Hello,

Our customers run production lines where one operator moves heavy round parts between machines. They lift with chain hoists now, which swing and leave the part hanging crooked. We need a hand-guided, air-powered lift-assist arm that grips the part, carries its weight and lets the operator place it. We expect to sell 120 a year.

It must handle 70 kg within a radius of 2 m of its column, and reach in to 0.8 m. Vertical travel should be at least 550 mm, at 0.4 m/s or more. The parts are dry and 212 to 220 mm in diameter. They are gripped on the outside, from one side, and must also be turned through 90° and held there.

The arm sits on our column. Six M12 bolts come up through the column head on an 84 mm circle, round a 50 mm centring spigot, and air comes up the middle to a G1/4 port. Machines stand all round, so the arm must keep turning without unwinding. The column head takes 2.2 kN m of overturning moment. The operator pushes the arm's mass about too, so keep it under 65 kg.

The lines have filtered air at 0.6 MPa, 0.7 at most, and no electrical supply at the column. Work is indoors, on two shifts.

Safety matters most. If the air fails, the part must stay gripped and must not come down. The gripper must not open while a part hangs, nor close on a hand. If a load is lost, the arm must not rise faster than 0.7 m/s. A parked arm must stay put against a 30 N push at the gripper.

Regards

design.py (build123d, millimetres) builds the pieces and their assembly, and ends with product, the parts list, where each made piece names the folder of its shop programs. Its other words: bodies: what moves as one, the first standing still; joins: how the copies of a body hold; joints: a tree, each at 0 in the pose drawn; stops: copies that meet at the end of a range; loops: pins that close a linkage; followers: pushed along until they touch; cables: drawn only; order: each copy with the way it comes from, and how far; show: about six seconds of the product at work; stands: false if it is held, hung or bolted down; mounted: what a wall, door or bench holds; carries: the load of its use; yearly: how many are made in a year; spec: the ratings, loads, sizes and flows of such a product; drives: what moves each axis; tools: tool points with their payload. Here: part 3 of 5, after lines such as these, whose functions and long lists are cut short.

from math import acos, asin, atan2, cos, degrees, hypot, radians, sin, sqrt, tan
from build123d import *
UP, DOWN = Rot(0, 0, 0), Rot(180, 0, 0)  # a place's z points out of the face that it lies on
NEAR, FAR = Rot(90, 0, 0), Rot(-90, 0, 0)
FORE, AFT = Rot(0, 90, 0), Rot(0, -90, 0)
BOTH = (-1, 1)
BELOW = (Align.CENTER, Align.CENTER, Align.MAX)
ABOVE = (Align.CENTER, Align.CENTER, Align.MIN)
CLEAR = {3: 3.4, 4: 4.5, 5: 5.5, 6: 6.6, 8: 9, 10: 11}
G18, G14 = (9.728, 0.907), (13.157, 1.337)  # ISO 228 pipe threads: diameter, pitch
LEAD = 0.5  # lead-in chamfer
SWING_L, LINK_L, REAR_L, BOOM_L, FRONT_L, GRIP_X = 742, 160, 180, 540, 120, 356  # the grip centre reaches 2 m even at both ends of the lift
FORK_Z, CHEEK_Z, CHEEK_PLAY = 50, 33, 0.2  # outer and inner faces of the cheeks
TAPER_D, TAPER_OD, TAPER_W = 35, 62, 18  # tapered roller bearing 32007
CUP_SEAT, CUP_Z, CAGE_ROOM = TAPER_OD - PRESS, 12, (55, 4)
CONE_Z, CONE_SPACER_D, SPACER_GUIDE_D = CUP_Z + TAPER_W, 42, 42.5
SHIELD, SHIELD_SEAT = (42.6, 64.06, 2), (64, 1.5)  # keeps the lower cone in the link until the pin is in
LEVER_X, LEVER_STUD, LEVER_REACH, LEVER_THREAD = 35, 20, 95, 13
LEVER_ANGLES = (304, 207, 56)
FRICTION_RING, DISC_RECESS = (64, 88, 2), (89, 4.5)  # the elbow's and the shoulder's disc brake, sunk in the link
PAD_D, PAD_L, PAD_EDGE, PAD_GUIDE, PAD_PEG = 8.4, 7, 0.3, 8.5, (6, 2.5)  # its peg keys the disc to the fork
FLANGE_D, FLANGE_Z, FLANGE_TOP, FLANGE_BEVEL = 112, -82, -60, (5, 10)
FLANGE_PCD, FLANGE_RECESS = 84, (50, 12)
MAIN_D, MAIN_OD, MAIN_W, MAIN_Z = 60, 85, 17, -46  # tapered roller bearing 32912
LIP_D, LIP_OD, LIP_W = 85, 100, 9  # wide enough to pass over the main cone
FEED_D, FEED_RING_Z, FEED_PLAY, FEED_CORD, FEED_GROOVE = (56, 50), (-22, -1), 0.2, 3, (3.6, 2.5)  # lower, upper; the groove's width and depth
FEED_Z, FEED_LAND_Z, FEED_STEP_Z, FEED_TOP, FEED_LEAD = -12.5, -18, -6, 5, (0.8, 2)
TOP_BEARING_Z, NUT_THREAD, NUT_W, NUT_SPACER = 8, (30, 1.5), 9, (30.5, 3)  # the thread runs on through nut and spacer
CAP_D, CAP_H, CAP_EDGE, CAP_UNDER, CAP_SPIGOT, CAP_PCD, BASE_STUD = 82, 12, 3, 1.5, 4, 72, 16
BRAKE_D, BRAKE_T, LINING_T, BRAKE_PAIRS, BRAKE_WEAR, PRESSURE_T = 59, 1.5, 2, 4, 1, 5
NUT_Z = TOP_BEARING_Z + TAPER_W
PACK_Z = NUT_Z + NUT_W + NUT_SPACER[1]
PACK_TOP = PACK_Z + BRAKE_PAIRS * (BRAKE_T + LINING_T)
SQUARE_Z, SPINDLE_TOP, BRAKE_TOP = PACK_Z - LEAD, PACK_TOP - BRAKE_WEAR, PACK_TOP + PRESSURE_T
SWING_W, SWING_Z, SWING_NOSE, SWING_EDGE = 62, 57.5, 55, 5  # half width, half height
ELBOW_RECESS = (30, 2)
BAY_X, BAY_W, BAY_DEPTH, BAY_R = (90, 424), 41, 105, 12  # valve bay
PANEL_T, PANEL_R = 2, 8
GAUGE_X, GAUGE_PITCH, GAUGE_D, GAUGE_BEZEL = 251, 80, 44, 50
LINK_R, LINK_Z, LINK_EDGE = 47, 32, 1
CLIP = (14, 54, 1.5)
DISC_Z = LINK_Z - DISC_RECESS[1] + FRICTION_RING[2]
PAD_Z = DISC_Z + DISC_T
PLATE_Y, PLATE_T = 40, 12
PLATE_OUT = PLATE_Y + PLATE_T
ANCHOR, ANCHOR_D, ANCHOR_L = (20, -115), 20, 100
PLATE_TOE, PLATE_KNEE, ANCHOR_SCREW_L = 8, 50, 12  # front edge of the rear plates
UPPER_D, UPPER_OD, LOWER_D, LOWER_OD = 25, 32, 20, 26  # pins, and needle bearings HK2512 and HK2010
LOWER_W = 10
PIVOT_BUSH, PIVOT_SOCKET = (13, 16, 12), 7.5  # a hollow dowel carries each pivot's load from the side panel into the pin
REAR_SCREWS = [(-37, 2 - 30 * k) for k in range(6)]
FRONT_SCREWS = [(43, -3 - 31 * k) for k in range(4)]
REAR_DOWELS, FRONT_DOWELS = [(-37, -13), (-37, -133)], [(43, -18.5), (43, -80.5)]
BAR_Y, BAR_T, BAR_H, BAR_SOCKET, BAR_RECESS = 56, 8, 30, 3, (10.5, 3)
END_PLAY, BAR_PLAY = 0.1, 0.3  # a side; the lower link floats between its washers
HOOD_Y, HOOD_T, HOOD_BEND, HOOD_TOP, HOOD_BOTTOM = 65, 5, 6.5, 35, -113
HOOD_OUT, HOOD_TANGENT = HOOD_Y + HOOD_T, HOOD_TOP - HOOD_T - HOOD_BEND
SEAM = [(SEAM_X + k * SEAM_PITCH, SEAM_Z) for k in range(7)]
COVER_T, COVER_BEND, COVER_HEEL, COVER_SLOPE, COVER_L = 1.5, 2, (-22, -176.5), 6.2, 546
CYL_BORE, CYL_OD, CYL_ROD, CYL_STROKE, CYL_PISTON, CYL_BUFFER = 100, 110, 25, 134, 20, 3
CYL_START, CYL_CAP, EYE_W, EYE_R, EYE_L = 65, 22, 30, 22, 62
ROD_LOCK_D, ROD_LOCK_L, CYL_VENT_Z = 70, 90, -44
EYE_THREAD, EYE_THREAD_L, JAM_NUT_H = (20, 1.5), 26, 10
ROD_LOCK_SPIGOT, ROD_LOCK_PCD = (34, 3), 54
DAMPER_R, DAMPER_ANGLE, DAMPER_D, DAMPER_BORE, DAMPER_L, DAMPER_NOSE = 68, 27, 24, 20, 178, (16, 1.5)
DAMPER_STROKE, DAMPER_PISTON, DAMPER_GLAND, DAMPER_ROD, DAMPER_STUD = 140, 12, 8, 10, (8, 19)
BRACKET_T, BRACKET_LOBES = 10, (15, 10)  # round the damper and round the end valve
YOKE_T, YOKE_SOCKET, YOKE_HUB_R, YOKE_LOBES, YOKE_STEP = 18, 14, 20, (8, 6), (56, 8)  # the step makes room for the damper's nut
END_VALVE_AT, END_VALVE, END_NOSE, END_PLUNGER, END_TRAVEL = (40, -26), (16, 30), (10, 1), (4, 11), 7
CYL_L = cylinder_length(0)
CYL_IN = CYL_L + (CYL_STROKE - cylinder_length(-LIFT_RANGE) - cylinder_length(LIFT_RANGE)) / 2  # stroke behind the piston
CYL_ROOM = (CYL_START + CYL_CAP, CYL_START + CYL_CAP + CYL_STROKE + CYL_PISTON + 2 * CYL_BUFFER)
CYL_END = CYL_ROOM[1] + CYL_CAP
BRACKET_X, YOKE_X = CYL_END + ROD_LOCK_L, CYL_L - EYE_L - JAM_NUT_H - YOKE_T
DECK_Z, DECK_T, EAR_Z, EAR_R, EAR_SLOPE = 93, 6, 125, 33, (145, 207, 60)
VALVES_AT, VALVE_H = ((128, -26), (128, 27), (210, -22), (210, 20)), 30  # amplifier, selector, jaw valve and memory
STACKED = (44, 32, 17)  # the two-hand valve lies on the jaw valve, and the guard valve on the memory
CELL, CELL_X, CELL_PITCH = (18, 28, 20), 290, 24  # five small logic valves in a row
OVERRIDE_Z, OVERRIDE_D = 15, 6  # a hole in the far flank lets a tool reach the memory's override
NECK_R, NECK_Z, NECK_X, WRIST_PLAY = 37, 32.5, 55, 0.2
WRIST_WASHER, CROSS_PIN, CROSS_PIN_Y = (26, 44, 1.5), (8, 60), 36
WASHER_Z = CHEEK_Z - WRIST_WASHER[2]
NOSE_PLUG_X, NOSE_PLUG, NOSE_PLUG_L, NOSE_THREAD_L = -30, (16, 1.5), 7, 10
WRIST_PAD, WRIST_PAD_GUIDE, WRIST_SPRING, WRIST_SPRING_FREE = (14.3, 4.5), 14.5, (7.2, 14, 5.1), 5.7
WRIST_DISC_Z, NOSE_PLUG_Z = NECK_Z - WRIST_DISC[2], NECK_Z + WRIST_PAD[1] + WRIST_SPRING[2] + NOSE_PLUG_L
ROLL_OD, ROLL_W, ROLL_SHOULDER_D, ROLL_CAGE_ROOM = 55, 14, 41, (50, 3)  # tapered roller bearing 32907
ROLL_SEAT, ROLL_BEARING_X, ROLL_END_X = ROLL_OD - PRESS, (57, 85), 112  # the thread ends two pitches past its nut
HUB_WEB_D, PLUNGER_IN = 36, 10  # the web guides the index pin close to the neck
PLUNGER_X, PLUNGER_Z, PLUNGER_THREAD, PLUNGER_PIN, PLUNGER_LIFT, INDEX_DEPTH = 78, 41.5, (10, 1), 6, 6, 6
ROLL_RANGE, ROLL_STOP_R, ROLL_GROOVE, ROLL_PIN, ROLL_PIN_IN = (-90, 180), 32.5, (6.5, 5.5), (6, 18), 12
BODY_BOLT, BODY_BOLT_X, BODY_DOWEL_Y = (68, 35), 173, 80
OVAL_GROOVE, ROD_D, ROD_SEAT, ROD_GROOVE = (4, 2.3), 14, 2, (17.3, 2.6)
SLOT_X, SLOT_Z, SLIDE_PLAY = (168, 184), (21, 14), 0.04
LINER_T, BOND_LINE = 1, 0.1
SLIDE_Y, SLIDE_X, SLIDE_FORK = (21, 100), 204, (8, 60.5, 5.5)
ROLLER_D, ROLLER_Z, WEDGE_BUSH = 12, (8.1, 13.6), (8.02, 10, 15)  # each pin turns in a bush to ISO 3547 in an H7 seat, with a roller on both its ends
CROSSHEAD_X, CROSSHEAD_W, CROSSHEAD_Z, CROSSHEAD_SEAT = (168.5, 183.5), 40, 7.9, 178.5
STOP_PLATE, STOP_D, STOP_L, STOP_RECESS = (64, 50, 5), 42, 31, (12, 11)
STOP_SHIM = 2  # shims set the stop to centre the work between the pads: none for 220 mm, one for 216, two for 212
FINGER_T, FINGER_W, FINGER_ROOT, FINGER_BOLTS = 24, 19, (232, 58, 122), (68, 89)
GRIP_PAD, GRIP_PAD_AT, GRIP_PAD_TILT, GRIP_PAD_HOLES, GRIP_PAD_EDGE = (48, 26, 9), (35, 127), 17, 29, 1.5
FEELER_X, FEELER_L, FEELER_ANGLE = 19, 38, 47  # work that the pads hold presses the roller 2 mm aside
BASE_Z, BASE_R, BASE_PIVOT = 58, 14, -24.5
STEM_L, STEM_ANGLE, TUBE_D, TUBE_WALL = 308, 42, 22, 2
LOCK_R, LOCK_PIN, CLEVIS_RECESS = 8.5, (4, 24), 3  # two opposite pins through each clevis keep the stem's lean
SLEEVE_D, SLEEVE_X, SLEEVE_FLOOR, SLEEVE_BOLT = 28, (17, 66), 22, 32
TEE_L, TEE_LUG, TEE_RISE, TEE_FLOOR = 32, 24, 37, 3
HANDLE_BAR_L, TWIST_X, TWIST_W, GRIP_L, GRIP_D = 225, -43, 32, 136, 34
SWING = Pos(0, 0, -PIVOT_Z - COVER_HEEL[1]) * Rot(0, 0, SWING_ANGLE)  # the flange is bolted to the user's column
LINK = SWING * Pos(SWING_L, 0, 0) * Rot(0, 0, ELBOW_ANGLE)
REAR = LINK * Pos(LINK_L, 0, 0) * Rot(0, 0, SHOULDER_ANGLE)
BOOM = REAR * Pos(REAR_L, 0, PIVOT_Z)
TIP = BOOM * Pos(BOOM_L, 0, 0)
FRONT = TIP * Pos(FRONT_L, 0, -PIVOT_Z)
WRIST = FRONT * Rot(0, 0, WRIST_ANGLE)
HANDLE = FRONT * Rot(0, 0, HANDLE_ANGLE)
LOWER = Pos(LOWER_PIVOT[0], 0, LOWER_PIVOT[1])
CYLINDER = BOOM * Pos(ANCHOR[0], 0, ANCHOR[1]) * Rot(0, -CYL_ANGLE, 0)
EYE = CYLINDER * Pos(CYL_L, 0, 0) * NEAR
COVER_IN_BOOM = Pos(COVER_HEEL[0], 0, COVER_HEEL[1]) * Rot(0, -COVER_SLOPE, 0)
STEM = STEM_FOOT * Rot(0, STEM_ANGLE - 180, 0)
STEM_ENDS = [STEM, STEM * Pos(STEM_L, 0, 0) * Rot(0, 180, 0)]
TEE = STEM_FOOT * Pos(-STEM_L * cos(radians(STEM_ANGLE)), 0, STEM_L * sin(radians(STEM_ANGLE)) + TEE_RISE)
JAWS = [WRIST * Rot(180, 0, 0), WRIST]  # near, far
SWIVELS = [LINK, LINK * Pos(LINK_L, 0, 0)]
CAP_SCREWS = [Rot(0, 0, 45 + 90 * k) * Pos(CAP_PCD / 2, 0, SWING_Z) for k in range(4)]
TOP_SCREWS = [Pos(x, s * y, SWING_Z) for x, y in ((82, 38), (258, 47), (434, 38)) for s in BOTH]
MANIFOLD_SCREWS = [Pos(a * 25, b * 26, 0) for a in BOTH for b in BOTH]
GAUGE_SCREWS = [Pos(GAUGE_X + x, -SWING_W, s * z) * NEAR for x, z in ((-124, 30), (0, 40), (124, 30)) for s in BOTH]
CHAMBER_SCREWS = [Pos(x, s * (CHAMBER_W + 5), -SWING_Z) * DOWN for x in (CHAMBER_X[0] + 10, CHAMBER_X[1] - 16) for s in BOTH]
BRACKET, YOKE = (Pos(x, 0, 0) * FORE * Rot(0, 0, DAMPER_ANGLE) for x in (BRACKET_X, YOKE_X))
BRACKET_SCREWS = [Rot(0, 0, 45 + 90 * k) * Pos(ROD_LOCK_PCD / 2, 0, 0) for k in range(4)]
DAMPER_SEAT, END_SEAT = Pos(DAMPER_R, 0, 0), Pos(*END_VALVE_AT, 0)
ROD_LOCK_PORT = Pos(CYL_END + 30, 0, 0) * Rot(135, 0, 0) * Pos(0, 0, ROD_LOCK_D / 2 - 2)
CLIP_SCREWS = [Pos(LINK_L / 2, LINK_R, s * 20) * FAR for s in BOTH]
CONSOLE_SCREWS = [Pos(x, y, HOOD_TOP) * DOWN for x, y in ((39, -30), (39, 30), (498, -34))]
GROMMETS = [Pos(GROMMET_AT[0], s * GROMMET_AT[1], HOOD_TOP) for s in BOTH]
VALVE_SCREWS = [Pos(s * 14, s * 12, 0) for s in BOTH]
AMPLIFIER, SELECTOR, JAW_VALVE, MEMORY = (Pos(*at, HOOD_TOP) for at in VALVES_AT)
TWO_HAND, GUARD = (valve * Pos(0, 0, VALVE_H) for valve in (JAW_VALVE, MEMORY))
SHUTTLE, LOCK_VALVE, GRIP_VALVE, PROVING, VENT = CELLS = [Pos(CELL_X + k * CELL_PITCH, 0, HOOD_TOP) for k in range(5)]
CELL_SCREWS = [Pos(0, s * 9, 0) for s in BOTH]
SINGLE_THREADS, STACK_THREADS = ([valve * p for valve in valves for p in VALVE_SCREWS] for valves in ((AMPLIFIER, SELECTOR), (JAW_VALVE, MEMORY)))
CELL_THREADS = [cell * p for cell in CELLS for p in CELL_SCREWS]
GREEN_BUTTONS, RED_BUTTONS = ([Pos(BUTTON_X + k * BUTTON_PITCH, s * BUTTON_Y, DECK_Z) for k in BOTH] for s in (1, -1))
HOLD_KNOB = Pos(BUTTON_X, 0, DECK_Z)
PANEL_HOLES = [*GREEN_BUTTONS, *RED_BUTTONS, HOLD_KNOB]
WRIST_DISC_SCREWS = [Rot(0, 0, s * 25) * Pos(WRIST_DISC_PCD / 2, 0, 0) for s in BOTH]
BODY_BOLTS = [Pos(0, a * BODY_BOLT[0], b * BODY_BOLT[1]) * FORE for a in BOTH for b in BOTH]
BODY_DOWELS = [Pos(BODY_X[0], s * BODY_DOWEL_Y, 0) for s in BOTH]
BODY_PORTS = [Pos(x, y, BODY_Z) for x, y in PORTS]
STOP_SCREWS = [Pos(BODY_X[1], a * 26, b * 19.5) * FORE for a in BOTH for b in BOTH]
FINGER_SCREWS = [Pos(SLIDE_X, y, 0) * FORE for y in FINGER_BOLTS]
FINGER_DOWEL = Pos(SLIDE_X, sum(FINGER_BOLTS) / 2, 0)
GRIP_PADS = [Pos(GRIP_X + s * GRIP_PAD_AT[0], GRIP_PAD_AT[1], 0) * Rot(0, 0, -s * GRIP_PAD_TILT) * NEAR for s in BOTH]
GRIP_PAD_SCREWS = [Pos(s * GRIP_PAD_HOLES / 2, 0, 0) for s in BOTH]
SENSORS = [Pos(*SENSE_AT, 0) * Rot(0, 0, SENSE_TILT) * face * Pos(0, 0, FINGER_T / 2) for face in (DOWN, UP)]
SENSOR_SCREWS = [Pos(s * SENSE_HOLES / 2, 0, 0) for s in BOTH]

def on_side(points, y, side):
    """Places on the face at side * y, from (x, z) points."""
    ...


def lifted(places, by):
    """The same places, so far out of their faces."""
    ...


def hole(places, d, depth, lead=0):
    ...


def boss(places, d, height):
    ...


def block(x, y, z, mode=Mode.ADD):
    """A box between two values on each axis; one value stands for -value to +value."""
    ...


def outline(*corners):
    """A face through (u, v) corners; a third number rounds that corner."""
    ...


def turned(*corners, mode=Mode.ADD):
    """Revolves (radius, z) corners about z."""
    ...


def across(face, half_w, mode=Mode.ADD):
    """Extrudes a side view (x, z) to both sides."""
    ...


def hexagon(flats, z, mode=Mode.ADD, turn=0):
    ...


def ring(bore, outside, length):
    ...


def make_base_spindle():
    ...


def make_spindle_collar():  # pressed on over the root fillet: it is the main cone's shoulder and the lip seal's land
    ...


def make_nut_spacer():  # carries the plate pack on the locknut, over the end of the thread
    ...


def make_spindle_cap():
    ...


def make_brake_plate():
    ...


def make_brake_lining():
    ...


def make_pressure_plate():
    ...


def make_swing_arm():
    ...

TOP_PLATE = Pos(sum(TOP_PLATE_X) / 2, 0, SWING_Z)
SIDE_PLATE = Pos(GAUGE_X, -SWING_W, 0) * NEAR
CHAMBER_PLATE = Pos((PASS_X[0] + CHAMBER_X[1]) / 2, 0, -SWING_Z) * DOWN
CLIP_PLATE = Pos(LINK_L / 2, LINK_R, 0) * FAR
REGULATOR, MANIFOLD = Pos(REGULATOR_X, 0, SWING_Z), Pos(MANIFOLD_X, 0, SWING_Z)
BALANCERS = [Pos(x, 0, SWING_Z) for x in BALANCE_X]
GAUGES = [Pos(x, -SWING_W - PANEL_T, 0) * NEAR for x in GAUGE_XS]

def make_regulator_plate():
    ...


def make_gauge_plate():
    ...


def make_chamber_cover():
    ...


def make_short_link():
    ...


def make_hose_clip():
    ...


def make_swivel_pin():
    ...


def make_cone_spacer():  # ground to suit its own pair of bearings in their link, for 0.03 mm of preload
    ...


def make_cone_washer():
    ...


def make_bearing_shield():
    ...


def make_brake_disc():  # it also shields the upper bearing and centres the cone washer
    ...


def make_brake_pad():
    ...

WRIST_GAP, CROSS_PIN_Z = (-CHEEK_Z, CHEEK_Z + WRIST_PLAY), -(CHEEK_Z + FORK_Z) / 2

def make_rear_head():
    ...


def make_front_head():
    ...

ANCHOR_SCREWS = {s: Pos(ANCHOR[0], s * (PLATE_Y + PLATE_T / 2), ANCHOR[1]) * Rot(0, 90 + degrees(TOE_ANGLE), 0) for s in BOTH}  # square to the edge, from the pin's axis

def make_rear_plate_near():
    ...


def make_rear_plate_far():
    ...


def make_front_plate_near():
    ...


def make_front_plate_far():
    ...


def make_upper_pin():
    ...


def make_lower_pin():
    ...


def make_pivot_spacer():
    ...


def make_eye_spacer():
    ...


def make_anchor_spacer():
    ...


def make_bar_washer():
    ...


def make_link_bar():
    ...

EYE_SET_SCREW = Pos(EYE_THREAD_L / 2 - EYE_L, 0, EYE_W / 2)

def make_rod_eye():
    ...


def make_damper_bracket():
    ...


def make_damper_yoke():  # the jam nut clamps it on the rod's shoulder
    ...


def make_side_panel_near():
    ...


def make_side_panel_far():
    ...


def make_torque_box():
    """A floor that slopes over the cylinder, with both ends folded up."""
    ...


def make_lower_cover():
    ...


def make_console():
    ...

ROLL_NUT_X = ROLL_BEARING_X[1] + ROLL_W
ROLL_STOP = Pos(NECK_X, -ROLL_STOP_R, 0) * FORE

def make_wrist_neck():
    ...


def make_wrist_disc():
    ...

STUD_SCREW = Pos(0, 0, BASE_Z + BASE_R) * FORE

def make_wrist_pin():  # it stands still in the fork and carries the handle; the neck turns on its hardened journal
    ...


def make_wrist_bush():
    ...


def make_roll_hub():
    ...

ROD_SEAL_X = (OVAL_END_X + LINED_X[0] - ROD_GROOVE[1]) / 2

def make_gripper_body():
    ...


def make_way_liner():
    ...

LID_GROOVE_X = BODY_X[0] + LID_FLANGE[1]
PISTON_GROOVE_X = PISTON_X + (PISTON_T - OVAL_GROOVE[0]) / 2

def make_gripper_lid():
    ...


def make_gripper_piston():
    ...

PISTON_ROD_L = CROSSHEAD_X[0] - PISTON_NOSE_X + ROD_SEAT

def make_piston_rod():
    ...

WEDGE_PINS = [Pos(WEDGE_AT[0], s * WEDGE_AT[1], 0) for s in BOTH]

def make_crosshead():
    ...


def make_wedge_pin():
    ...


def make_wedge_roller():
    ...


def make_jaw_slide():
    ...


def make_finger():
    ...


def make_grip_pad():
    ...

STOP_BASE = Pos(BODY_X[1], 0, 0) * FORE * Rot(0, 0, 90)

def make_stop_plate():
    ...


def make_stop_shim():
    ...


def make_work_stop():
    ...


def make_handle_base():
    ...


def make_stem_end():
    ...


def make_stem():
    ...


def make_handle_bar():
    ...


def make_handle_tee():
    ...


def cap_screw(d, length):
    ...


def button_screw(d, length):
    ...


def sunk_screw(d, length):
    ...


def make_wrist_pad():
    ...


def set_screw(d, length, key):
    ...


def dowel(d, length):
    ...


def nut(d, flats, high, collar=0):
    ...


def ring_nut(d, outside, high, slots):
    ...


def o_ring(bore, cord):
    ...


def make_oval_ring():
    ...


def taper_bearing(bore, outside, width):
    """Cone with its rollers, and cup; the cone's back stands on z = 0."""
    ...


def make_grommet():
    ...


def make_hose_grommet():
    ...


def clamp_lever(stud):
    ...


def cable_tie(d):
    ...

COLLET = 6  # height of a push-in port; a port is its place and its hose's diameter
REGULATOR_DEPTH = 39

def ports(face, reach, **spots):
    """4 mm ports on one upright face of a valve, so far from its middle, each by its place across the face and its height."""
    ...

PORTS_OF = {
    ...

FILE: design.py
    "set-down": {**ports(FORE, 11, supply=(0, 22)), **ports(NEAR, 10, out=(0, 22), sense=(0, 12))},
    "exhaust": {**ports(AFT, 6, supply=(0, 11)), **ports(FORE, 6, on=(0, 11))},
    "end": {"supply": (Pos(0, -END_VALVE[0] / 2, -12) * NEAR, 4), "out": (Pos(3, -3, -END_VALVE[1]) * DOWN, 4)},
    "selector": {**ports(AFT, 22, empty=(6, 14), loaded=(-4, 14)), **ports(NEAR, 17, out=(7, 14)), **ports(FORE, 22, pilot=(-7, 14), chosen=(12, 6), trim=(12, 24))},
    "memory": {**ports(AFT, 22, loaded=(0, 14), reset=(-11, 25)), **ports(FORE, 22, supply=(0, 25), set=(11, 25), loaded_on=(-11, 16), empty=(11, 16), empty_on=(0, 6))},
    "jaw valve": {"in": (Pos(-22, 9, 13) * AFT, 6), "A": (Pos(22, -14, 6) * FORE, 6), "B": (Pos(22, -3, 6) * FORE, 6),
                  **ports(FORE, 22, clamped=(-15, 25), open=(5, 16), close=(15, 6), to_knob=(-5, 25), to_memory=(15, 25), to_twist=(-15, 16))},
    "two-hand": ports(FORE, 22, first=(10, 12.7), first_on=(10, 4.3), second=(0, 12.7), out=(-10, 12.7), on=(-10, 4.3)),
    "guard": {**ports(AFT, 22, on=(-10, 4.3)), **ports(FORE, 22, supply=(-10, 12.7), empty=(0, 12.7), present=(-10, 4.3), out=(10, 4.3), lost=(10, 12.7))},
    "shuttle": {**ports(NEAR, 14, hands=(4.5, 14), out=(-4.5, 5)), **ports(FAR, 14, loaded=(-4.5, 14))},
    "lock": {**ports(NEAR, 14, start=(0, 5)), **ports(FAR, 14, supply=(0, 14), out=(0, 5))},
    "grip": {**ports(NEAR, 14, pilot=(4.5, 14), supply=(-4.5, 14)), **ports(FAR, 14, on=(0, 14), out=(0, 5))},
    "proving": {**ports(NEAR, 14, supply=(0, 14), out=(0, 5)), **ports(FAR, 14, actual=(0, 14), chosen=(0, 5))},
    "vent": {**ports(NEAR, 14, on=(0, 14)), **ports(FAR, 14, pilot=(0, 14), trim=(0, 5))},
    "restrictor": {"out": (Pos(0, 0, COLLET + 10), 4)},
    "panel": {"in": (Pos(15, -5, -17) * FORE, 4), "out": (Pos(15, 5, -17) * FORE, 4)},
    "load": ports(FORE, 15, supply=(9, -17), out=(0, -17), on=(-9, -17)),
    "sensor": {"in": (Pos(-15, 3, 10.5) * AFT, 4), "out": (Pos(-15, -3, 4.5) * AFT, 4)},
    "twist": {"out": (Pos(TWIST_X - 12, -23, -52) * Rot(0, 115, 0), 4), "in": (Pos(TWIST_X - 15.5, -23, -59.5) * Rot(0, 115, 0), 4)},
    "straight": {"in": (Pos(0, 0, 8), 8)},
    "elbow": {"in": (Pos(10, 0, 19) * FORE, 6), "pilot": (Rot(0, 0, 110) * Pos(4, 0, 11.5) * FORE, 4)},
    "check": {"in": (Pos(10, 0, 19) * FORE, 6), "pilot": (Rot(0, 0, -90) * Pos(4, 0, 11.5) * FORE, 4)},
}
SENSOR_H, SENSOR_VENT = 15, (5, 1.5)


def collets(unit):
    for place, d in PORTS_OF[unit].values():
        boss([place], d + 4, COLLET)
        hole(lifted([place], COLLET), d + 0.1, COLLET)


def make_manifold():
    with BuildPart() as part:
        Box(62, 64, 30, align=BELOW)
        chamfer(part.edges().filter_by(Axis.Z), 1.5)
        hole(MANIFOLD_SCREWS, 4, 10)
        collets("manifold")
    return part.part


def valve_block(unit, length, width, height=VALVE_H, screws=VALVE_SCREWS):
    """A valve that stands on the upper link, held from above by two M4 screws."""
    with BuildPart() as part:
        Box(length, width, height, align=ABOVE)
        chamfer(part.edges().filter_by(Axis.Z), PAD_EDGE)
        hole(lifted(screws, height), CLEAR[4], height)
        collets(unit)
    return part.part


def logic_cell(unit):
    return valve_block(unit, *CELL, CELL_SCREWS)


STACK_RECESS = 2
STACK_GRIP = VALVE_H + STACKED[2] - STACK_RECESS


def stacked_valve(unit):
    with BuildPart() as part:
        add(valve_block(unit, *STACKED))
        hole(lifted(VALVE_SCREWS, STACKED[2]), 7.4, STACK_RECESS)
    return part.part


def make_memory_valve():
    with BuildPart() as part:
        add(valve_block("memory", 44, 34))
        boss([Pos(0, 17, OVERRIDE_Z) * FAR], OVERRIDE_D - 1, 7)
    return part.part


def make_twist_restrictor():
    with BuildPart() as part:
        turned((0, 0), (2.05, 0), (2.05, COLLET + 2), (4, COLLET + 2), (4, COLLET + 10), (0, COLLET + 10))
        collets("restrictor")
        hole([DOWN], 0.4, COLLET + 10)
    return part.part


def make_main_regulator():
    with BuildPart() as part:
        block(20, 20, (-REGULATOR_DEPTH, 0))
        turned((0, 0), (16, 0), (16, 14), (14.5, 14), (14, 41, 3), (0, 41))
        with Locations((0, 0, 18)):
            with PolarLocations(15, 14):
                Cylinder(1.6, 24, align=ABOVE, mode=Mode.SUBTRACT)
        collets("regulator")
    return part.part


def make_balance_regulator():
    with BuildPart() as part:
        block(17, 17, (-45, 0))
        boss([UP], 12, 9)
        boss([UP], 6, 26)
        collets("balancer")
    return part.part


def make_balance_knob():
    with BuildPart() as part:
        turned((0, 0), (6, 0), (6, 3), (16, 3, 2), (16, 16, 3), (0, 16))
        with PolarLocations(19, 8):
            Cylinder(4, 16, align=ABOVE, mode=Mode.SUBTRACT)
        hole([DOWN], 6, 11)
    return part.part


DIAL_D, DIAL_Z = 40, -7


def make_gauge_case():
    with BuildPart() as part:
        turned((0, -28), (GAUGE_D / 2, -28), (GAUGE_D / 2, 0), (GAUGE_BEZEL / 2, 0), (GAUGE_BEZEL / 2, 4, 2.5), (DIAL_D / 2 + 1, 4), (DIAL_D / 2, 2), (DIAL_D / 2, DIAL_Z - 1), (0, DIAL_Z - 1))
        collets("gauge")
    return part.part


def make_gauge_dial():
    with BuildPart() as part:
        boss([Pos(0, 0, DIAL_Z - 1)], DIAL_D, 1)
        hole([Pos(0, 0, DIAL_Z)], 2, 1)
        with Locations((0, 0, DIAL_Z)):
            with PolarLocations(DIAL_D / 2 - 4, 11, start_angle=-45, angular_range=270, endpoint=True):
                Box(4.5, 0.7, 0.4, align=BELOW, mode=Mode.SUBTRACT)
    return part.part


def make_gauge_needle():
    with BuildPart() as part:
        boss([Pos(0, 0, DIAL_Z)], 4, 2)
        boss([Pos(0, 0, DIAL_Z - 1)], 2, 1)
        extrude(Pos(0, 0, DIAL_Z + 1) * Rot(0, 0, 225) * outline((-6, -1.1), (16, -0.3), (16, 0.3), (-6, 1.1)), amount=0.6, dir=(0, 0, 1))
    return part.part


def make_gauge_glass():
    with BuildPart() as part:
        boss([UP], DIAL_D, 1.5)
    return part.part


def panel_valve(unit):
    with BuildPart() as part:
        block(15, 15, (-DECK_T - 22, -DECK_T))
        chamfer(part.edges().filter_by(Axis.Z), 1.5)
        hole([Pos(0, 0, -DECK_T)], 22, 10)
        collets(unit)
    return part.part


def make_button_bezel():  # for the 22.5 mm panel hole of IEC 60947-5-1
    with BuildPart() as part:
        turned((0, -DECK_T - 8), (11, -DECK_T - 8), (11, 0), (18, 0), (17.5, 12, 3), (11.5, 12), (11.5, 6), (0, 6))
    return part.part


def make_button():
    with BuildPart() as part:
        turned((0, 6), (11.5, 6), (11.5, 18, 1.5), (0, 18))
    return part.part


def make_hold_knob():
    with BuildPart() as part:
        turned((0, -DECK_T - 8), (11, -DECK_T - 8), (11, 0), (19, 0), (19, 19), (20, 19), (25.5, 42, 25), (21.5, 58, 5), (14.5, 58), (14.5, 56), (0, 56))
        with Locations((0, 0, 19.5)):
            with PolarLocations(35, 5, start_angle=-30):
                Cylinder(14.5, 40, align=ABOVE, mode=Mode.SUBTRACT)
    return part.part


def make_knob_cap():
    with BuildPart() as part:
        turned((0, 56), (14.5, 56), (14.5, 59, 0.8), (0, 59))
    return part.part


def make_part_valve():
    with BuildPart() as part:
        block(15, 8, (0, SENSOR_H))
        block((15, FEELER_X + 3), 4, (9, SENSOR_H))
        hole(lifted(SENSOR_SCREWS, SENSOR_H), CLEAR[3], SENSOR_H)
        hole(lifted(SENSOR_SCREWS, SENSOR_H), 6, 2)
        hole([p for s in BOTH for p in on_side([(0, SENSOR_H / 2)], 8, s)], *SENSOR_VENT, LEAD)
        collets("sensor")
    return part.part


def make_feeler():
    """The part valve's lever, which is set on its shaft to face the work."""
    with BuildPart() as part:
        boss([Pos(0, 0, 2)], 6, 7)
        block((0, FEELER_L), 1.5, (2, 3.5))
        boss([Pos(FEELER_L, 0, 1.5)], 8, 3)
    return part.part


def straight_fitting(size, length, flats, bore):  # its thread is to ISO 228
    with BuildPart() as part:
        boss([DOWN], size[0], length)
        hexagon(flats, (0, 8))
        collets("straight")
        hole([Pos(0, 0, 8)], bore, 8 + length)
    return part.part


def make_blanking_plug():
    with BuildPart() as part:
        turned((0, 0), (2.05, 0), (2.05, COLLET + 3), (3, COLLET + 3), (3, COLLET + 9, 1), (0, COLLET + 9))
    return part.part


def elbow_fitting(unit):  # G1/8 to ISO 228
    with BuildPart() as part:
        boss([DOWN], G18[0], 5.5)
        hexagon(14, (0, 7))
        turned((0, 7), (6, 7), (6, 26, 4), (0, 26))
        boss([Pos(0, 0, 19) * FORE], 11, 10)
        collets(unit)
        hole([Pos(0, 0, 20)], 4.5, 26)
        hole([Pos(10, 0, 19) * FORE], 4, 10)
    return part.part


def banjo_valve(unit):  # G1/4 to ISO 228
    with BuildPart() as part:
        boss([DOWN], G14[0], 9)
        block(11, 10, (0, 28))
        collets(unit)
    return part.part


CYL_PORTS = [Pos(CYL_START, -28, s * 24) * AFT * Rot(0, 0, 180) for s in (1, -1)]  # for the blocking and the set-down valve
PISTON_AT = CYL_ROOM[0] + CYL_BUFFER + CYL_IN


def make_cylinder_barrel():
    with BuildPart() as part:
        boss([Pos(CYL_START, 0, 0) * FORE], CYL_OD, CYL_END - CYL_START)
        chamfer(part.edges().filter_by(GeomType.CIRCLE), 3)
        boss([Pos(CYL_END, 0, 0) * FORE], ROD_LOCK_D, ROD_LOCK_L)  # rod lock
        chamfer(part.edges().sort_by(Axis.X)[-1], 1)
        boss([BRACKET], *ROD_LOCK_SPIGOT)
        hole([BRACKET * p for p in BRACKET_SCREWS], 6, 13)
        hole(lifted([ROD_LOCK_PORT], 2), 18, 2)
        hole([ROD_LOCK_PORT], G18[0], 8)
        boss([Pos(0, EYE_W / 2, 0) * NEAR], 2 * ANCHOR_D, EYE_W)
        block((0, CYL_START), EYE_W / 2, EYE_W / 2)
        boss([Pos(CYL_END, 0, CYL_VENT_Z) * FORE], 13, 14)  # silencer of the vented side
        hole(on_side([(0, 0)], EYE_W / 2, -1), ANCHOR_D + 0.04, EYE_W)
        hole([Pos(CYL_ROOM[1], 0, 0) * FORE], CYL_BORE, CYL_ROOM[1] - CYL_ROOM[0])
        hole([Pos(CYL_ROOM[1], 0, 0) * AFT], CYL_ROD + 0.06, CYL_CAP + ROD_LOCK_L + ROD_LOCK_SPIGOT[1])
        hole([Pos(CYL_END + 14, 0, CYL_VENT_Z) * FORE], 5, CYL_CAP + 14)
        hole(CYL_PORTS, G14[0], 12)
        hole(CYL_PORTS, 8, CYL_CAP)
    return part.part


def make_cylinder_rod():
    shoulder = YOKE_X + YOKE_SOCKET
    with BuildPart() as part:
        boss([Pos(PISTON_AT, 0, 0) * FORE], CYL_BORE - 0.06, CYL_PISTON)
        boss([Pos(PISTON_AT, 0, 0) * FORE], CYL_ROD, shoulder - PISTON_AT)
        boss([Pos(shoulder, 0, 0) * FORE], EYE_THREAD[0], YOKE_T - YOKE_SOCKET + JAM_NUT_H + EYE_THREAD_L)
    return part.part


def make_damper_body():
    with BuildPart() as part:
        boss([DOWN], DAMPER_D, DAMPER_L)
        chamfer(part.edges().sort_by(Axis.Z)[0], 3)
        boss([UP], DAMPER_NOSE[0], BRACKET_T)
        hole([Pos(0, 0, -DAMPER_GLAND)], DAMPER_BORE, DAMPER_STROKE + DAMPER_PISTON)
        hole([Pos(0, 0, BRACKET_T)], DAMPER_ROD + 0.06, BRACKET_T + DAMPER_GLAND)
    return part.part


def make_damper_rod():
    shoulder, piston = YOKE_X - BRACKET_X, CYL_IN - (DAMPER_STROKE + CYL_STROKE) / 2 - DAMPER_GLAND
    with BuildPart() as part:
        boss([Pos(0, 0, piston) * DOWN], DAMPER_BORE - 0.06, DAMPER_PISTON)
        boss([Pos(0, 0, piston)], DAMPER_ROD, shoulder - piston)
        boss([Pos(0, 0, shoulder)], *DAMPER_STUD)
    return part.part


def make_end_valve():
    with BuildPart() as part:
        Box(END_VALVE[0], END_VALVE[0], END_VALVE[1], align=BELOW)
        boss([UP], END_NOSE[0], BRACKET_T)
        hole([Pos(0, 0, BRACKET_T)], END_PLUNGER[0] + 0.06, BRACKET_T + 2)
        hole([Pos(0, 0, -2)], 8.2, END_TRAVEL + 3)
        collets("end")
    return part.part


def make_end_plunger():
    r, tip = END_PLUNGER[0] / 2, BRACKET_T + END_PLUNGER[1]
    with BuildPart() as part:
        turned((0, -5), (4, -5), (4, -2), (r, -2), (r, tip, 1), (0, tip))
    return part.part


def make_quick_exhaust():  # G1/8 to ISO 228
    with BuildPart() as part:
        boss([DOWN], G18[0], 6)
        boss([UP], 16, 18)
        hole([Pos(0, 0, 18)], 8, 2)
        collets("exhaust")
    return part.part


def make_plunger_body():
    with BuildPart() as part:
        turned((3.03, -PLUNGER_IN), (5, -PLUNGER_IN), (5, 8), (7, 8), (7, 33), (3.03, 33), (3.03, 13 + PLUNGER_LIFT), (4.2, 13 + PLUNGER_LIFT), (4.2, 10), (3.03, 10))
    return part.part


def make_plunger_pin():
    tip = TAPER_D / 2 - INDEX_DEPTH + 1 - PLUNGER_Z
    with BuildPart() as part:
        turned((0, tip), (PLUNGER_PIN / 2 - LEAD, tip), (PLUNGER_PIN / 2, tip + LEAD), (PLUNGER_PIN / 2, 10), (4, 10), (4, 13), (PLUNGER_PIN / 2, 13),
               (PLUNGER_PIN / 2, 33), (7, 33), (7, 39, 1), (0, 39))
        block(3, (0, 30), (34, 39))
    return part.part


TWIST_SET_SCREW = Pos(TWIST_X - TWIST_W / 2, 0, 0) * Rot(35, 0, 0) * Pos(0, 0, TUBE_D / 2 + 10)


def make_twist_valve():
    back = TWIST_X - TWIST_W
    with BuildPart() as part:
        across(outline((back, 0), (back, -64, 3), (-17, -64, 2), (-17, -50), (TWIST_X, -36, 22), (TWIST_X, 0)), 18)
        boss([Pos(back, 0, 0) * FORE], 43, TWIST_W)
        with Locations(Pos(TWIST_X - 19.2, -22, -53.2) * Rot(0, 25, 0)):
            Box(12.2, 12, 19)
        hole([Pos(TWIST_X, 0, 0) * FORE], TUBE_D + 0.1, TWIST_W)
        hole([TWIST_SET_SCREW * Pos(0, 0, 1)], 5, 12)
        collets("twist")
    return part.part


def make_twist_grip():
    r, end = GRIP_D / 2, GRIP_L + 8
    with BuildPart() as part:
        turned((TUBE_D / 2 + 0.05, 0), (15, 0), (15, 7), (21, 7, 1), (21, 11, 1), (r - 1, 13, 3), (r - 1, end - 4), (r + 0.5, end - 4), (r + 0.5, end, 1.5),
               (0, end), (0, end - 4), (TUBE_D / 2 + 0.05, end - 4))
        with BuildPart(mode=Mode.PRIVATE) as rib:
            with BuildSketch(Plane.YZ.offset(r - 2.5)):
                SlotOverall(22, 8, rotation=90)
            extrude(amount=2.7)
        add([Rot(0, 0, 45 * k) * Pos(0, 0, 40 + 25.5 * row) * rib.part for k in range(8) for row in range(4)])
    return part.part


# ================================================================ where the copies stand
FORKS = [SWING * Pos(SWING_L, 0, 0) * Rot(0, 0, 180), REAR]  # their levers stand on +x
LEVER_Z = PAD_Z + PAD_L + LEVER_STUD
LEVERS = [frame * Pos(x, 0, z) * Rot(0, 0, angle) for (frame, x, z), angle in zip(
    ((SWING, 0, BRAKE_TOP + BASE_STUD), (SWING, SWING_L - LEVER_X, LEVER_Z), (REAR, LEVER_X, LEVER_Z)), LEVER_ANGLES)]
MAIN_BEARING = SWING * Pos(0, 0, MAIN_Z)
TAPERS = [SWING * Pos(0, 0, NUT_Z) * DOWN, *(at * face * Pos(0, 0, -CONE_Z) for at in SWIVELS for face in (UP, DOWN))]
ROLL_TAPERS = [WRIST * Pos(ROLL_BEARING_X[0], 0, 0) * FORE, WRIST * Pos(ROLL_NUT_X, 0, 0) * AFT]
BRAKE_PACK = [SWING * Pos(0, 0, PACK_Z + (BRAKE_T + LINING_T) * k) for k in range(BRAKE_PAIRS)]
SWIVEL_TOPS = [SWIVELS[0] * Pos(0, 0, FORK_Z - ELBOW_RECESS[1]), SWIVELS[1] * Pos(0, 0, FORK_Z)]
HEADS = ((BOOM, REAR_SCREWS, REAR_DOWELS), (TIP, FRONT_SCREWS, FRONT_DOWELS))
INLET, FEED_PORT = SWING * Pos(0, 0, FLANGE_Z + FLANGE_RECESS[1]) * DOWN, SWING * Pos(BAY_X[0], 0, FEED_Z) * FORE
ELBOWS = [WRIST * place * Rot(0, 0, angle) for place, angle in zip(BODY_PORTS, (95, 160))]
WAY_LINERS = [jaw * Pos(x, 0, 0) for x in (SLOT_X[0] - LINER_T, SLOT_X[1]) for jaw in JAWS]
WORK_STOP = WRIST * STOP_BASE * Pos(0, 0, STOP_PLATE[2] + STOP_SHIM)
PART_VALVES = [jaw * place for jaw, place in zip(JAWS, SENSORS)]
FEELERS = [valve * Pos(FEELER_X, 0, 0) * Rot(0, 0, -s * FEELER_ANGLE) for valve, s in zip(PART_VALVES, BOTH)]
LOAD_VALVES, OPEN_VALVES = ([first, second * Rot(0, 0, 180)] for first, second in (GREEN_BUTTONS, RED_BUTTONS))
RESTRICTOR = JAW_VALVE * PORTS_OF["jaw valve"]["to_twist"][0]
VALVES = {"amplifier": AMPLIFIER, "selector": SELECTOR, "jaw valve": JAW_VALVE, "memory": MEMORY, "restrictor": RESTRICTOR, "two-hand": TWO_HAND, "guard": GUARD,
          "shuttle": SHUTTLE, "lock": LOCK_VALVE, "grip": GRIP_VALVE, "proving": PROVING, "vent": VENT}
PLUNGER = WRIST * Pos(PLUNGER_X, 0, PLUNGER_Z)
TWIST_GRIP = TEE * Pos(TWIST_X - TWIST_W, 0, 0) * AFT
BUNDLE_TIES = [TIP * Pos(22, 34, 40) * Rot(0, 0, 13) * Rot(0, 17, 0), WRIST * Pos(48, 45.5, 63) * Rot(0, 0, 5)]
FINGER_TIES = [WRIST * Pos(*middle) * Rot(0, 0, turn) * Rot(0, 18, 0) for middle, turn in (((212, -112, 37), -24), ((198, 88, 46.5), 31))]


def pair(frame, y, point=(0, 0)):
    """The near and the far place at that distance from the middle."""
    return [frame * on_side([point], y, side)[0] for side in BOTH]


if __name__ == "__main__":
    cone, cup = taper_bearing(TAPER_D, TAPER_OD, TAPER_W)
    main_cone, main_cup = taper_bearing(MAIN_D, MAIN_OD, MAIN_W)
    roll_cone, roll_cup = taper_bearing(TAPER_D, ROLL_OD, ROLL_W)

    def at(places, piece):
        return [place * piece for place in places]

    def on(frame, places, piece, out=0):
        return [frame * place * piece for place in lifted(places, out)]

    assembly = Compound(children=[
        SWING * make_base_spindle(),  # Base spindle-1
        SWING * make_spindle_collar(),  # Spindle collar-1
        INLET * straight_fitting(G14, 9, 17, 7),  # Straight fitting-1
        FEED_PORT * straight_fitting(G18, 6, 14, 6),  # Feed fitting-1
        SWING * Pos(0, 0, FEED_RING_Z[0]) * o_ring(FEED_D[0], FEED_CORD),  # Feed ring-1
        SWING * Pos(0, 0, FEED_RING_Z[1]) * o_ring(FEED_D[1], FEED_CORD),  # Upper feed ring-1
        SWING * Pos(0, 0, -SWING_Z) * ring(LIP_D, LIP_OD, LIP_W),  # Lip seal-1
        MAIN_BEARING * main_cone,  # Main cone-1
        MAIN_BEARING * main_cup,  # Main cup-1
        *at(TAPERS, cone),  # Bearing cone
        *at(TAPERS, cup),  # Bearing cup
        *at(ROLL_TAPERS, roll_cone),  # Roll cone
        *at(ROLL_TAPERS, roll_cup),  # Roll cup
        *at([TAPERS[0] * DOWN, ROLL_TAPERS[1] * DOWN], ring_nut(NUT_THREAD[0], 45, NUT_W, 4)),  # Locknut
        SWING * make_swing_arm(),  # Swing arm-1
        SWING * Pos(1.5 - SWING_NOSE, 0, FEED_Z) * AFT * set_screw(G14[0], 10, 6),  # Feed plug-1
        SWING * Pos(0, 0, NUT_Z + NUT_W) * make_nut_spacer(),  # Nut spacer-1
        *at(BRAKE_PACK, make_brake_plate()),  # Brake plate
        *at(lifted(BRAKE_PACK, BRAKE_T), make_brake_lining()),  # Brake lining
        SWING * Pos(0, 0, PACK_TOP) * make_pressure_plate(),  # Pressure plate-1
        SWING * make_spindle_cap(),  # Spindle cap-1
        *on(SWING, CAP_SCREWS, cap_screw(4, 16), CAP_H - 4.5),  # Cap screw
        LEVERS[0] * clamp_lever(BASE_STUD),  # Base lever-1
        *at(LEVERS[1:], clamp_lever(LEVER_STUD)),  # Clamp lever
        SWING * TOP_PLATE * make_regulator_plate(),  # Regulator plate-1
        *on(SWING, [*TOP_SCREWS, *(MANIFOLD * p for p in MANIFOLD_SCREWS)], button_screw(4, 10), PANEL_T),  # Top screw
        SWING * MANIFOLD * make_manifold(),  # Manifold-1

        SWING * REGULATOR * make_main_regulator(),  # Main regulator-1
        SWING * REGULATOR * Pos(0, 0, PANEL_T) * ring_nut(32, 42, 12, 10),  # Regulator ring-1
        *on(SWING, BALANCERS, make_balance_regulator()),  # Balance regulator
        *on(SWING, BALANCERS, nut(12, 17, 5), PANEL_T),  # Balance nut
        *on(SWING, BALANCERS, make_balance_knob(), 15),  # Balance knob
        SWING * BALANCERS[0] * PORTS_OF["balancer"]["on"][0] * make_blanking_plug(),  # Blanking plug-1
        SWING * SIDE_PLATE * make_gauge_plate(),  # Gauge plate-1
        *on(SWING, GAUGE_SCREWS, button_screw(4, 10), PANEL_T),  # Gauge screw
        *on(SWING, GAUGES, make_gauge_case()),  # Gauge case
        *on(SWING, GAUGES, make_gauge_dial()),  # Gauge dial
        *on(SWING, GAUGES, make_gauge_needle()),  # Gauge needle
        *on(SWING, GAUGES, make_gauge_glass()),  # Gauge glass
        *on(SWING, [p * DOWN for p in GAUGES], ring_nut(GAUGE_D, 52, 8, 4), PANEL_T),  # Gauge ring
        SWING * CHAMBER_PLATE * make_chamber_cover(),  # Chamber cover-1
        *on(SWING, CHAMBER_SCREWS, button_screw(4, 10), COVER_T),  # Chamber screw
        LINK * make_short_link(),  # Short link-1
        LINK * CLIP_PLATE * make_hose_clip(),  # Hose clip-1
        *on(LINK, CLIP_SCREWS, button_screw(4, 10), CLIP[2]),  # Clip screw
        *at(SWIVELS, make_swivel_pin()),  # Swivel pin
        *at(lifted(SWIVELS, -CUP_Z), make_cone_spacer()),  # Cone spacer
        *at(lifted(SWIVELS, CONE_Z), make_cone_washer()),  # Cone washer
        *at(lifted(SWIVELS, SHIELD_SEAT[1] - SHIELD[2] - LINK_Z), make_bearing_shield()),  # Bearing shield
        *at(lifted(SWIVELS, DISC_Z - FRICTION_RING[2]), ring(*FRICTION_RING)),  # Friction ring
        *at(lifted(FORKS, DISC_Z), make_brake_disc()),  # Brake disc
        *at(SWIVEL_TOPS, ring(10.5, 20, 2)),  # Swivel washer
        *at(lifted(SWIVEL_TOPS, 2), button_screw(10, 25)),  # Swivel screw
        *at(lifted(LEVERS[1:], -LEVER_STUD - PAD_L), make_brake_pad()),  # Brake pad
        REAR * make_rear_head(),  # Rear head-1
        BOOM * make_rear_plate_near(),  # Rear plate near-1
        BOOM * make_rear_plate_far(),  # Rear plate far-1
        FRONT * make_front_head(),  # Front head-1
        FRONT * Pos(NOSE_PLUG_X, 0, NECK_Z) * make_wrist_pad(),  # Wrist pad-1
        FRONT * Pos(NOSE_PLUG_X, 0, NECK_Z + WRIST_PAD[1]) * ring(*WRIST_SPRING),  # Wrist spring-1
        FRONT * Pos(NOSE_PLUG_X, 0, NOSE_PLUG_Z) * set_screw(NOSE_PLUG[0], NOSE_PLUG_L, 8),  # Nose plug-1
        TIP * make_front_plate_near(),  # Front plate near-1
        TIP * make_front_plate_far(),  # Front plate far-1
        *at([f * p for f, screws, _ in HEADS for s in BOTH for p in on_side(screws, PLATE_OUT - 6.2, s)], cap_screw(6, 25)),  # Plate screw
        *at([f * p for f, _, dowels in HEADS for s in BOTH for p in on_side(dowels, PLATE_Y - 14, s)], dowel(8, 20)),  # Plate dowel
        *at([*pair(BOOM, PLATE_Y), *pair(TIP, PLATE_Y), *lifted([WRIST * DOWN, WRIST], WASHER_Z - PLATE_T)], ring(UPPER_D + 0.03, UPPER_OD, PLATE_T)),  # Upper needle bearing
        *at([*pair(BOOM * LOWER, PLATE_OUT - LOWER_W), *pair(TIP * LOWER, PLATE_OUT - LOWER_W)], ring(LOWER_D + 0.03, LOWER_OD, LOWER_W)),  # Lower needle bearing
        *at([BOOM * NEAR, TIP * NEAR], make_upper_pin()),  # Upper pin
        *at([BOOM * LOWER * NEAR, TIP * LOWER * NEAR], make_lower_pin()),  # Lower pin
        *at([*pair(BOOM, PLATE_OUT + END_PLAY), *pair(TIP, PLATE_OUT + END_PLAY)], make_pivot_spacer()),  # Pivot spacer
        *at([*pair(BOOM * LOWER, PLATE_OUT + BAR_PLAY), *pair(TIP * LOWER, PLATE_OUT + BAR_PLAY)], make_bar_washer()),  # Bar washer
        *at(pair(BOOM * LOWER, BAR_Y, (BOOM_L / 2, 0)), make_link_bar()),  # Link bar
        *at([p for f in (BOOM, TIP) for p in pair(f * LOWER, BAR_Y + BAR_T - BAR_RECESS[1])], button_screw(5, 12)),  # Bar screw
        CYLINDER * Pos(0, ANCHOR_L / 2, 0) * NEAR * dowel(ANCHOR_D, ANCHOR_L),  # Anchor pin-1
        *on(BOOM, list(ANCHOR_SCREWS.values()), set_screw(6, ANCHOR_SCREW_L, 3), ANCHOR_D / 2 + ANCHOR_SCREW_L),  # Anchor screw
        *at(pair(CYLINDER, EYE_W / 2 + END_PLAY), make_anchor_spacer()),  # Anchor spacer
        CYLINDER * make_cylinder_barrel(),  # Cylinder barrel-1
        CYLINDER * make_cylinder_rod(),  # Cylinder rod-1
        *on(CYLINDER, [Pos(CYL_ROOM[0], 0, 0) * FORE, Pos(CYL_ROOM[1], 0, 0) * AFT], ring(84, CYL_BORE, CYL_BUFFER)),  # Lift buffer
        CYLINDER * CYL_PORTS[0] * banjo_valve("blocking"),  # Blocking valve-1
        CYLINDER * CYL_PORTS[1] * banjo_valve("set-down"),  # Set-down valve-1
        CYLINDER * Pos(CYL_L - EYE_L, 0, 0) * AFT * nut(EYE_THREAD[0], 30, JAM_NUT_H),  # Jam nut-1
        CYLINDER * ROD_LOCK_PORT * make_quick_exhaust(),  # Quick exhaust-1
        CYLINDER * BRACKET * make_damper_bracket(),  # Damper bracket-1
        *on(CYLINDER * BRACKET, BRACKET_SCREWS, button_screw(6, 20), BRACKET_T),  # Bracket screw
        CYLINDER * BRACKET * DAMPER_SEAT * make_damper_body(),  # Damper body-1
        CYLINDER * BRACKET * DAMPER_SEAT * make_damper_rod(),  # Damper rod-1
        CYLINDER * YOKE * make_damper_yoke(),  # Damper yoke-1
        CYLINDER * YOKE * DAMPER_SEAT * Pos(0, 0, YOKE_STEP[1]) * nut(DAMPER_STUD[0], 13, 6.8, 2.4),  # Damper nut-1
        CYLINDER * BRACKET * END_SEAT * make_end_valve(),  # End valve-1
        CYLINDER * BRACKET * END_SEAT * make_end_plunger(),  # End plunger-1
        EYE * make_rod_eye(),  # Rod eye-1
        EYE * EYE_SET_SCREW * Pos(0, 0, EYE_THREAD[0] / 2 + 6 - EYE_W / 2) * set_screw(6, 6, 3),  # Eye set screw-1
        TIP * Pos(0, 13, 0) * NEAR * ring(UPPER_D + 0.03, UPPER_OD, 26),  # Eye needle bearing-1
        *at(pair(TIP, EYE_W / 2 + END_PLAY), make_eye_spacer()),  # Eye spacer
        BOOM * make_side_panel_near(),  # Side panel near-1
        BOOM * make_side_panel_far(),  # Side panel far-1
        BOOM * make_torque_box(),  # Torque box-1
        *at([*pair(BOOM, HOOD_Y - PIVOT_SOCKET), *pair(TIP, HOOD_Y - PIVOT_SOCKET)], ring(*PIVOT_BUSH)),  # Pivot bush
        *at([*pair(BOOM, HOOD_OUT), *pair(TIP, HOOD_OUT)], button_screw(12, 30)),  # Pivot screw
        BOOM * COVER_IN_BOOM * make_lower_cover(),  # Lower cover-1
        *on(BOOM, [p for s in BOTH for p in on_side(SEAM, HOOD_OUT + COVER_T, s)], button_screw(5, 8)),  # Seam screw
        *on(BOOM, GROMMETS, make_grommet()),  # Grommet
        BOOM * AMPLIFIER * valve_block("amplifier", 60, 38),  # Amplifier-1
        BOOM * SELECTOR * valve_block("selector", 44, 34),  # Selector valve-1
        BOOM * JAW_VALVE * valve_block("jaw valve", 44, 42),  # Jaw valve-1
        BOOM * MEMORY * make_memory_valve(),  # Memory valve-1
        BOOM * RESTRICTOR * make_twist_restrictor(),  # Twist restrictor-1
        BOOM * TWO_HAND * stacked_valve("two-hand"),  # Two-hand valve-1
        BOOM * GUARD * stacked_valve("guard"),  # Guard valve-1
        BOOM * SHUTTLE * logic_cell("shuttle"),  # Shuttle valve-1
        BOOM * LOCK_VALVE * logic_cell("lock"),  # Lock valve-1
        BOOM * GRIP_VALVE * logic_cell("grip"),  # Grip valve-1
        BOOM * PROVING * logic_cell("proving"),  # Proving valve-1
        BOOM * VENT * logic_cell("vent"),  # Vent valve-1
        *on(BOOM, SINGLE_THREADS, cap_screw(4, VALVE_H + HOOD_T), VALVE_H),  # Valve screw
        *on(BOOM, STACK_THREADS, cap_screw(4, STACK_GRIP + HOOD_T), STACK_GRIP),  # Stack screw
        *on(BOOM, CELL_THREADS, cap_screw(4, CELL[2] + HOOD_T), CELL[2]),  # Cell screw
        BOOM * make_console(),  # Console-1
        BOOM * make_hose_grommet(),  # Hose grommet-1
        *on(BOOM, CONSOLE_SCREWS, button_screw(5, 16), HOOD_T),  # Console screw
        *on(BOOM, [*OPEN_VALVES, HOLD_KNOB], panel_valve("panel")),  # Panel valve
        *on(BOOM, LOAD_VALVES, panel_valve("load")),  # Load valve
        *on(BOOM, PANEL_HOLES[:4], make_button_bezel()),  # Button bezel
        *on(BOOM, GREEN_BUTTONS, make_button()),  # Green button
        *on(BOOM, RED_BUTTONS, make_button()),  # Red button
        BOOM * HOLD_KNOB * make_hold_knob(),  # Hold knob-1
        BOOM * HOLD_KNOB * make_knob_cap(),  # Knob cap-1
        FRONT * Pos(0, 0, FORK_Z) * make_wrist_bush(),  # Wrist bush-1
        WRIST * make_wrist_neck(),  # Wrist neck-1
        WRIST * Pos(0, 0, WRIST_DISC_Z) * make_wrist_disc(),  # Wrist disc-1
        *on(WRIST, WRIST_DISC_SCREWS, sunk_screw(5, 16), NECK_Z),  # Disc screw
        FRONT * make_wrist_pin(),  # Wrist pin-1
        *on(WRIST, [DOWN, UP], ring(*WRIST_WASHER), WASHER_Z),  # Wrist washer
        FRONT * Pos(0, CROSS_PIN_Y, CROSS_PIN_Z) * NEAR * dowel(*CROSS_PIN),  # Cross pin-1
        WRIST * ROLL_STOP * Pos(0, 0, -ROLL_PIN_IN) * dowel(*ROLL_PIN),  # Roll stop-1
        WRIST * make_roll_hub(),  # Roll hub-1
        PLUNGER * make_plunger_body(),  # Plunger body-1
        PLUNGER * make_plunger_pin(),  # Plunger pin-1
        PLUNGER * nut(PLUNGER_THREAD[0], 17, 7),  # Plunger nut-1
        WRIST * make_gripper_body(),  # Gripper body-1
        *at(WAY_LINERS, make_way_liner()),  # Way liner
        *on(WRIST, [p * FORE for p in BODY_DOWELS], dowel(6, 20), -11),  # Body dowel
        *on(WRIST, BODY_BOLTS, cap_screw(8, 80), BODY_BOLT_X),  # Body bolt
        WRIST * make_gripper_lid(),  # Gripper lid-1
        WRIST * make_gripper_piston(),  # Gripper piston-1
        *at([WRIST * Plane.YZ.offset(x + OVAL_GROOVE[0] / 2).location for x in (LID_GROOVE_X, PISTON_GROOVE_X)], make_oval_ring()),  # Oval ring
        WRIST * Pos(CROSSHEAD_X[0] - PISTON_ROD_L, 0, 0) * FORE * make_piston_rod(),  # Piston rod-1
        WRIST * Pos(ROD_SEAL_X + ROD_GROOVE[1] / 2, 0, 0) * FORE * o_ring(ROD_D, 2),  # Rod ring-1
        WRIST * make_crosshead(),  # Crosshead-1
        WRIST * Pos(CROSSHEAD_SEAT, 0, 0) * FORE * cap_screw(5, 20),  # Rod screw-1
        *on(WRIST, WEDGE_PINS, ring(*WEDGE_BUSH), -WEDGE_BUSH[2] / 2),  # Wedge bush
        *on(WRIST, WEDGE_PINS, make_wedge_pin()),  # Wedge pin
        *on(WRIST, [pin * face for face in (DOWN, UP) for pin in WEDGE_PINS], make_wedge_roller(), ROLLER_Z[0]),  # Wedge roller
        *at(JAWS, make_jaw_slide()),  # Jaw slide
        *at(JAWS, make_finger()),  # Finger
        *at([jaw * FINGER_DOWEL * FORE * Pos(0, 0, -11) for jaw in JAWS], dowel(6, 20)),  # Finger dowel
        *at([jaw * p for jaw in JAWS for p in lifted(FINGER_SCREWS, FINGER_ROOT[0] - SLIDE_X)], cap_screw(8, 45)),  # Finger screw
        *at([jaw * pad for jaw in JAWS for pad in GRIP_PADS], make_grip_pad()),  # Grip pad
        *at([jaw * pad * p for jaw in JAWS for pad in GRIP_PADS for p in lifted(GRIP_PAD_SCREWS, GRIP_PAD[2] - 5)], cap_screw(4, 12)),  # Pad screw
        *at(PART_VALVES, make_part_valve()),  # Part valve
        *at(FEELERS, make_feeler()),  # Feeler
        *at([valve * p for valve in PART_VALVES for p in lifted(SENSOR_SCREWS, SENSOR_H - 2)], cap_screw(3, 20)),  # Part valve screw
        WRIST * STOP_BASE * make_stop_plate(),  # Stop plate-1
        *on(WRIST, STOP_SCREWS, button_screw(4, 12), STOP_PLATE[2]),  # Stop plate screw
        WORK_STOP * Pos(0, 0, -STOP_SHIM) * make_stop_shim(),  # Stop shim-1
        WORK_STOP * make_work_stop(),  # Work stop-1
        WORK_STOP * Pos(0, 0, STOP_RECESS[1]) * cap_screw(5, 20),  # Stop screw-1
        ELBOWS[0] * elbow_fitting("check"),  # Grip check-1
        ELBOWS[1] * elbow_fitting("elbow"),  # Elbow fitting-1
        HANDLE * make_handle_base(),  # Handle base-1
        HANDLE * STUD_SCREW * Pos(0, 0, BASE_R - 1.5) * cap_screw(6, 16),  # Stud screw-1
        *at(STEM_ENDS, make_stem_end()),  # Stem end
        STEM * Pos(SLEEVE_FLOOR, 0, 0) * make_stem(),  # Stem-1
        *at([pair(end, SLEEVE_D / 2, (SLEEVE_BOLT, 0))[0] for end in STEM_ENDS], cap_screw(5, 35)),  # Stem bolt
        *at([pair(end, SLEEVE_D / 2, (SLEEVE_BOLT, 0))[1] for end in STEM_ENDS], nut(5, 8, 4.7, 1.5)),  # Stem nut
        *at([end * Pos(SLEEVE_X[1] + 3, 0, 0) * FORE * Rot(0, 0, -90) for end in STEM_ENDS], cable_tie(TUBE_D)),  # Cable tie
        *at([place * FORE * Rot(0, 0, 180) for place in BUNDLE_TIES], cable_tie(16)),  # Bundle tie
        *at([place * FORE * Rot(0, 0, 180) for place in FINGER_TIES], cable_tie(10)),  # Hose tie
        TEE * make_handle_tee(),  # Handle tee-1
        pair(STEM_ENDS[0], BASE_R - CLEVIS_RECESS)[0] * cap_screw(6, 25),  # Clevis screw-1
        pair(STEM_ENDS[1], TEE_LUG / 2 - CLEVIS_RECESS)[0] * cap_screw(6, 20),  # Tee screw-1
        *at([end * Pos(s * LOCK_R, LOCK_PIN[1] / 2, 0) * NEAR for end in STEM_ENDS for s in BOTH], dowel(*LOCK_PIN)),  # Lock pin
        TEE * Pos(TEE_L / 2 - TEE_FLOOR, 0, 0) * AFT * make_handle_bar(),  # Handle bar-1
        TEE * Pos(0, 0, -TUBE_D / 2 - 8) * DOWN * set_screw(6, 8, 3),  # Bar set screw-1
        TEE * make_twist_valve(),  # Twist valve-1
        TEE * TWIST_SET_SCREW * set_screw(5, 10, 2.5),  # Valve set screw-1
        TWIST_GRIP * make_twist_grip(),  # Twist grip-1
    ])


# ================================================================ the product
def point(place, x=0, y=0, z=0):
    return [round(v, 3) for v in (place * Pos(x, y, z)).position]


def way(place, x=0, y=0, z=0):
    return [round(v, 6) for v in ((place * Pos(x, y, z)).position - place.position).normalized()]


def n(name, *numbers):
    """Copies by their numbers; the first one if none is given."""
    return [f"{name}-{k}" for k in numbers or (1,)]


def each(name, last, first=1):
    return n(name, *range(first, last + 1))


def ones(*names):
    return [f"{name}-1" for name in names]


def made(name, material, finish, *threads):
    return {name: {"folder": name.lower().replace(" ", "_"), "material": material, "finish": finish, **({"threads": list(threads)} if threads else {})}}


def bought(name, material, finish, grams, *threads):
    return {"bought": name, "material": material, "finish": finish, "grams": grams, **({"threads": list(threads)} if threads else {})}


def thread(male, size, start, end, place=UP):
    return {"male": male, "d": size[0], "pitch": size[1], "from": point(place, z=start), "to": point(place, z=end)}


def hard_dowel(d, length):
    return bought(f"hardened dowel pin ISO 8734 {d}x{length}", "bearing steel 100Cr6", "steel", round(0.006 * d * d * length, 1))


AL, AL7, SHEET, ALLOY, SHAFT, POM = "aluminium 6061-T6", "aluminium 7075-T6", "aluminium 5052-H32", "alloy steel 42CrMo4", "hardened shaft steel", "acetal (POM)"
STAINLESS, STEEL, NBR = "stainless steel 304", "steel C45", "rubber NBR"
BLACK, GLOSS, POWDER, BRIGHT = "#16181c anodised", "#121316 paint", "#0c0c0e paint", "stainless steel"
CYLINDER_NAME = f"low-friction air cylinder, bore {CYL_BORE}, stroke {CYL_STROKE}, rear eye, air cushions and end buffers, spring-applied rod lock 6 kN, 1 MPa"
GAUGE_NAME, BUTTON_NAME = "panel pressure gauge 50 mm, 0 to 1 MPa", "push button head 22 mm"
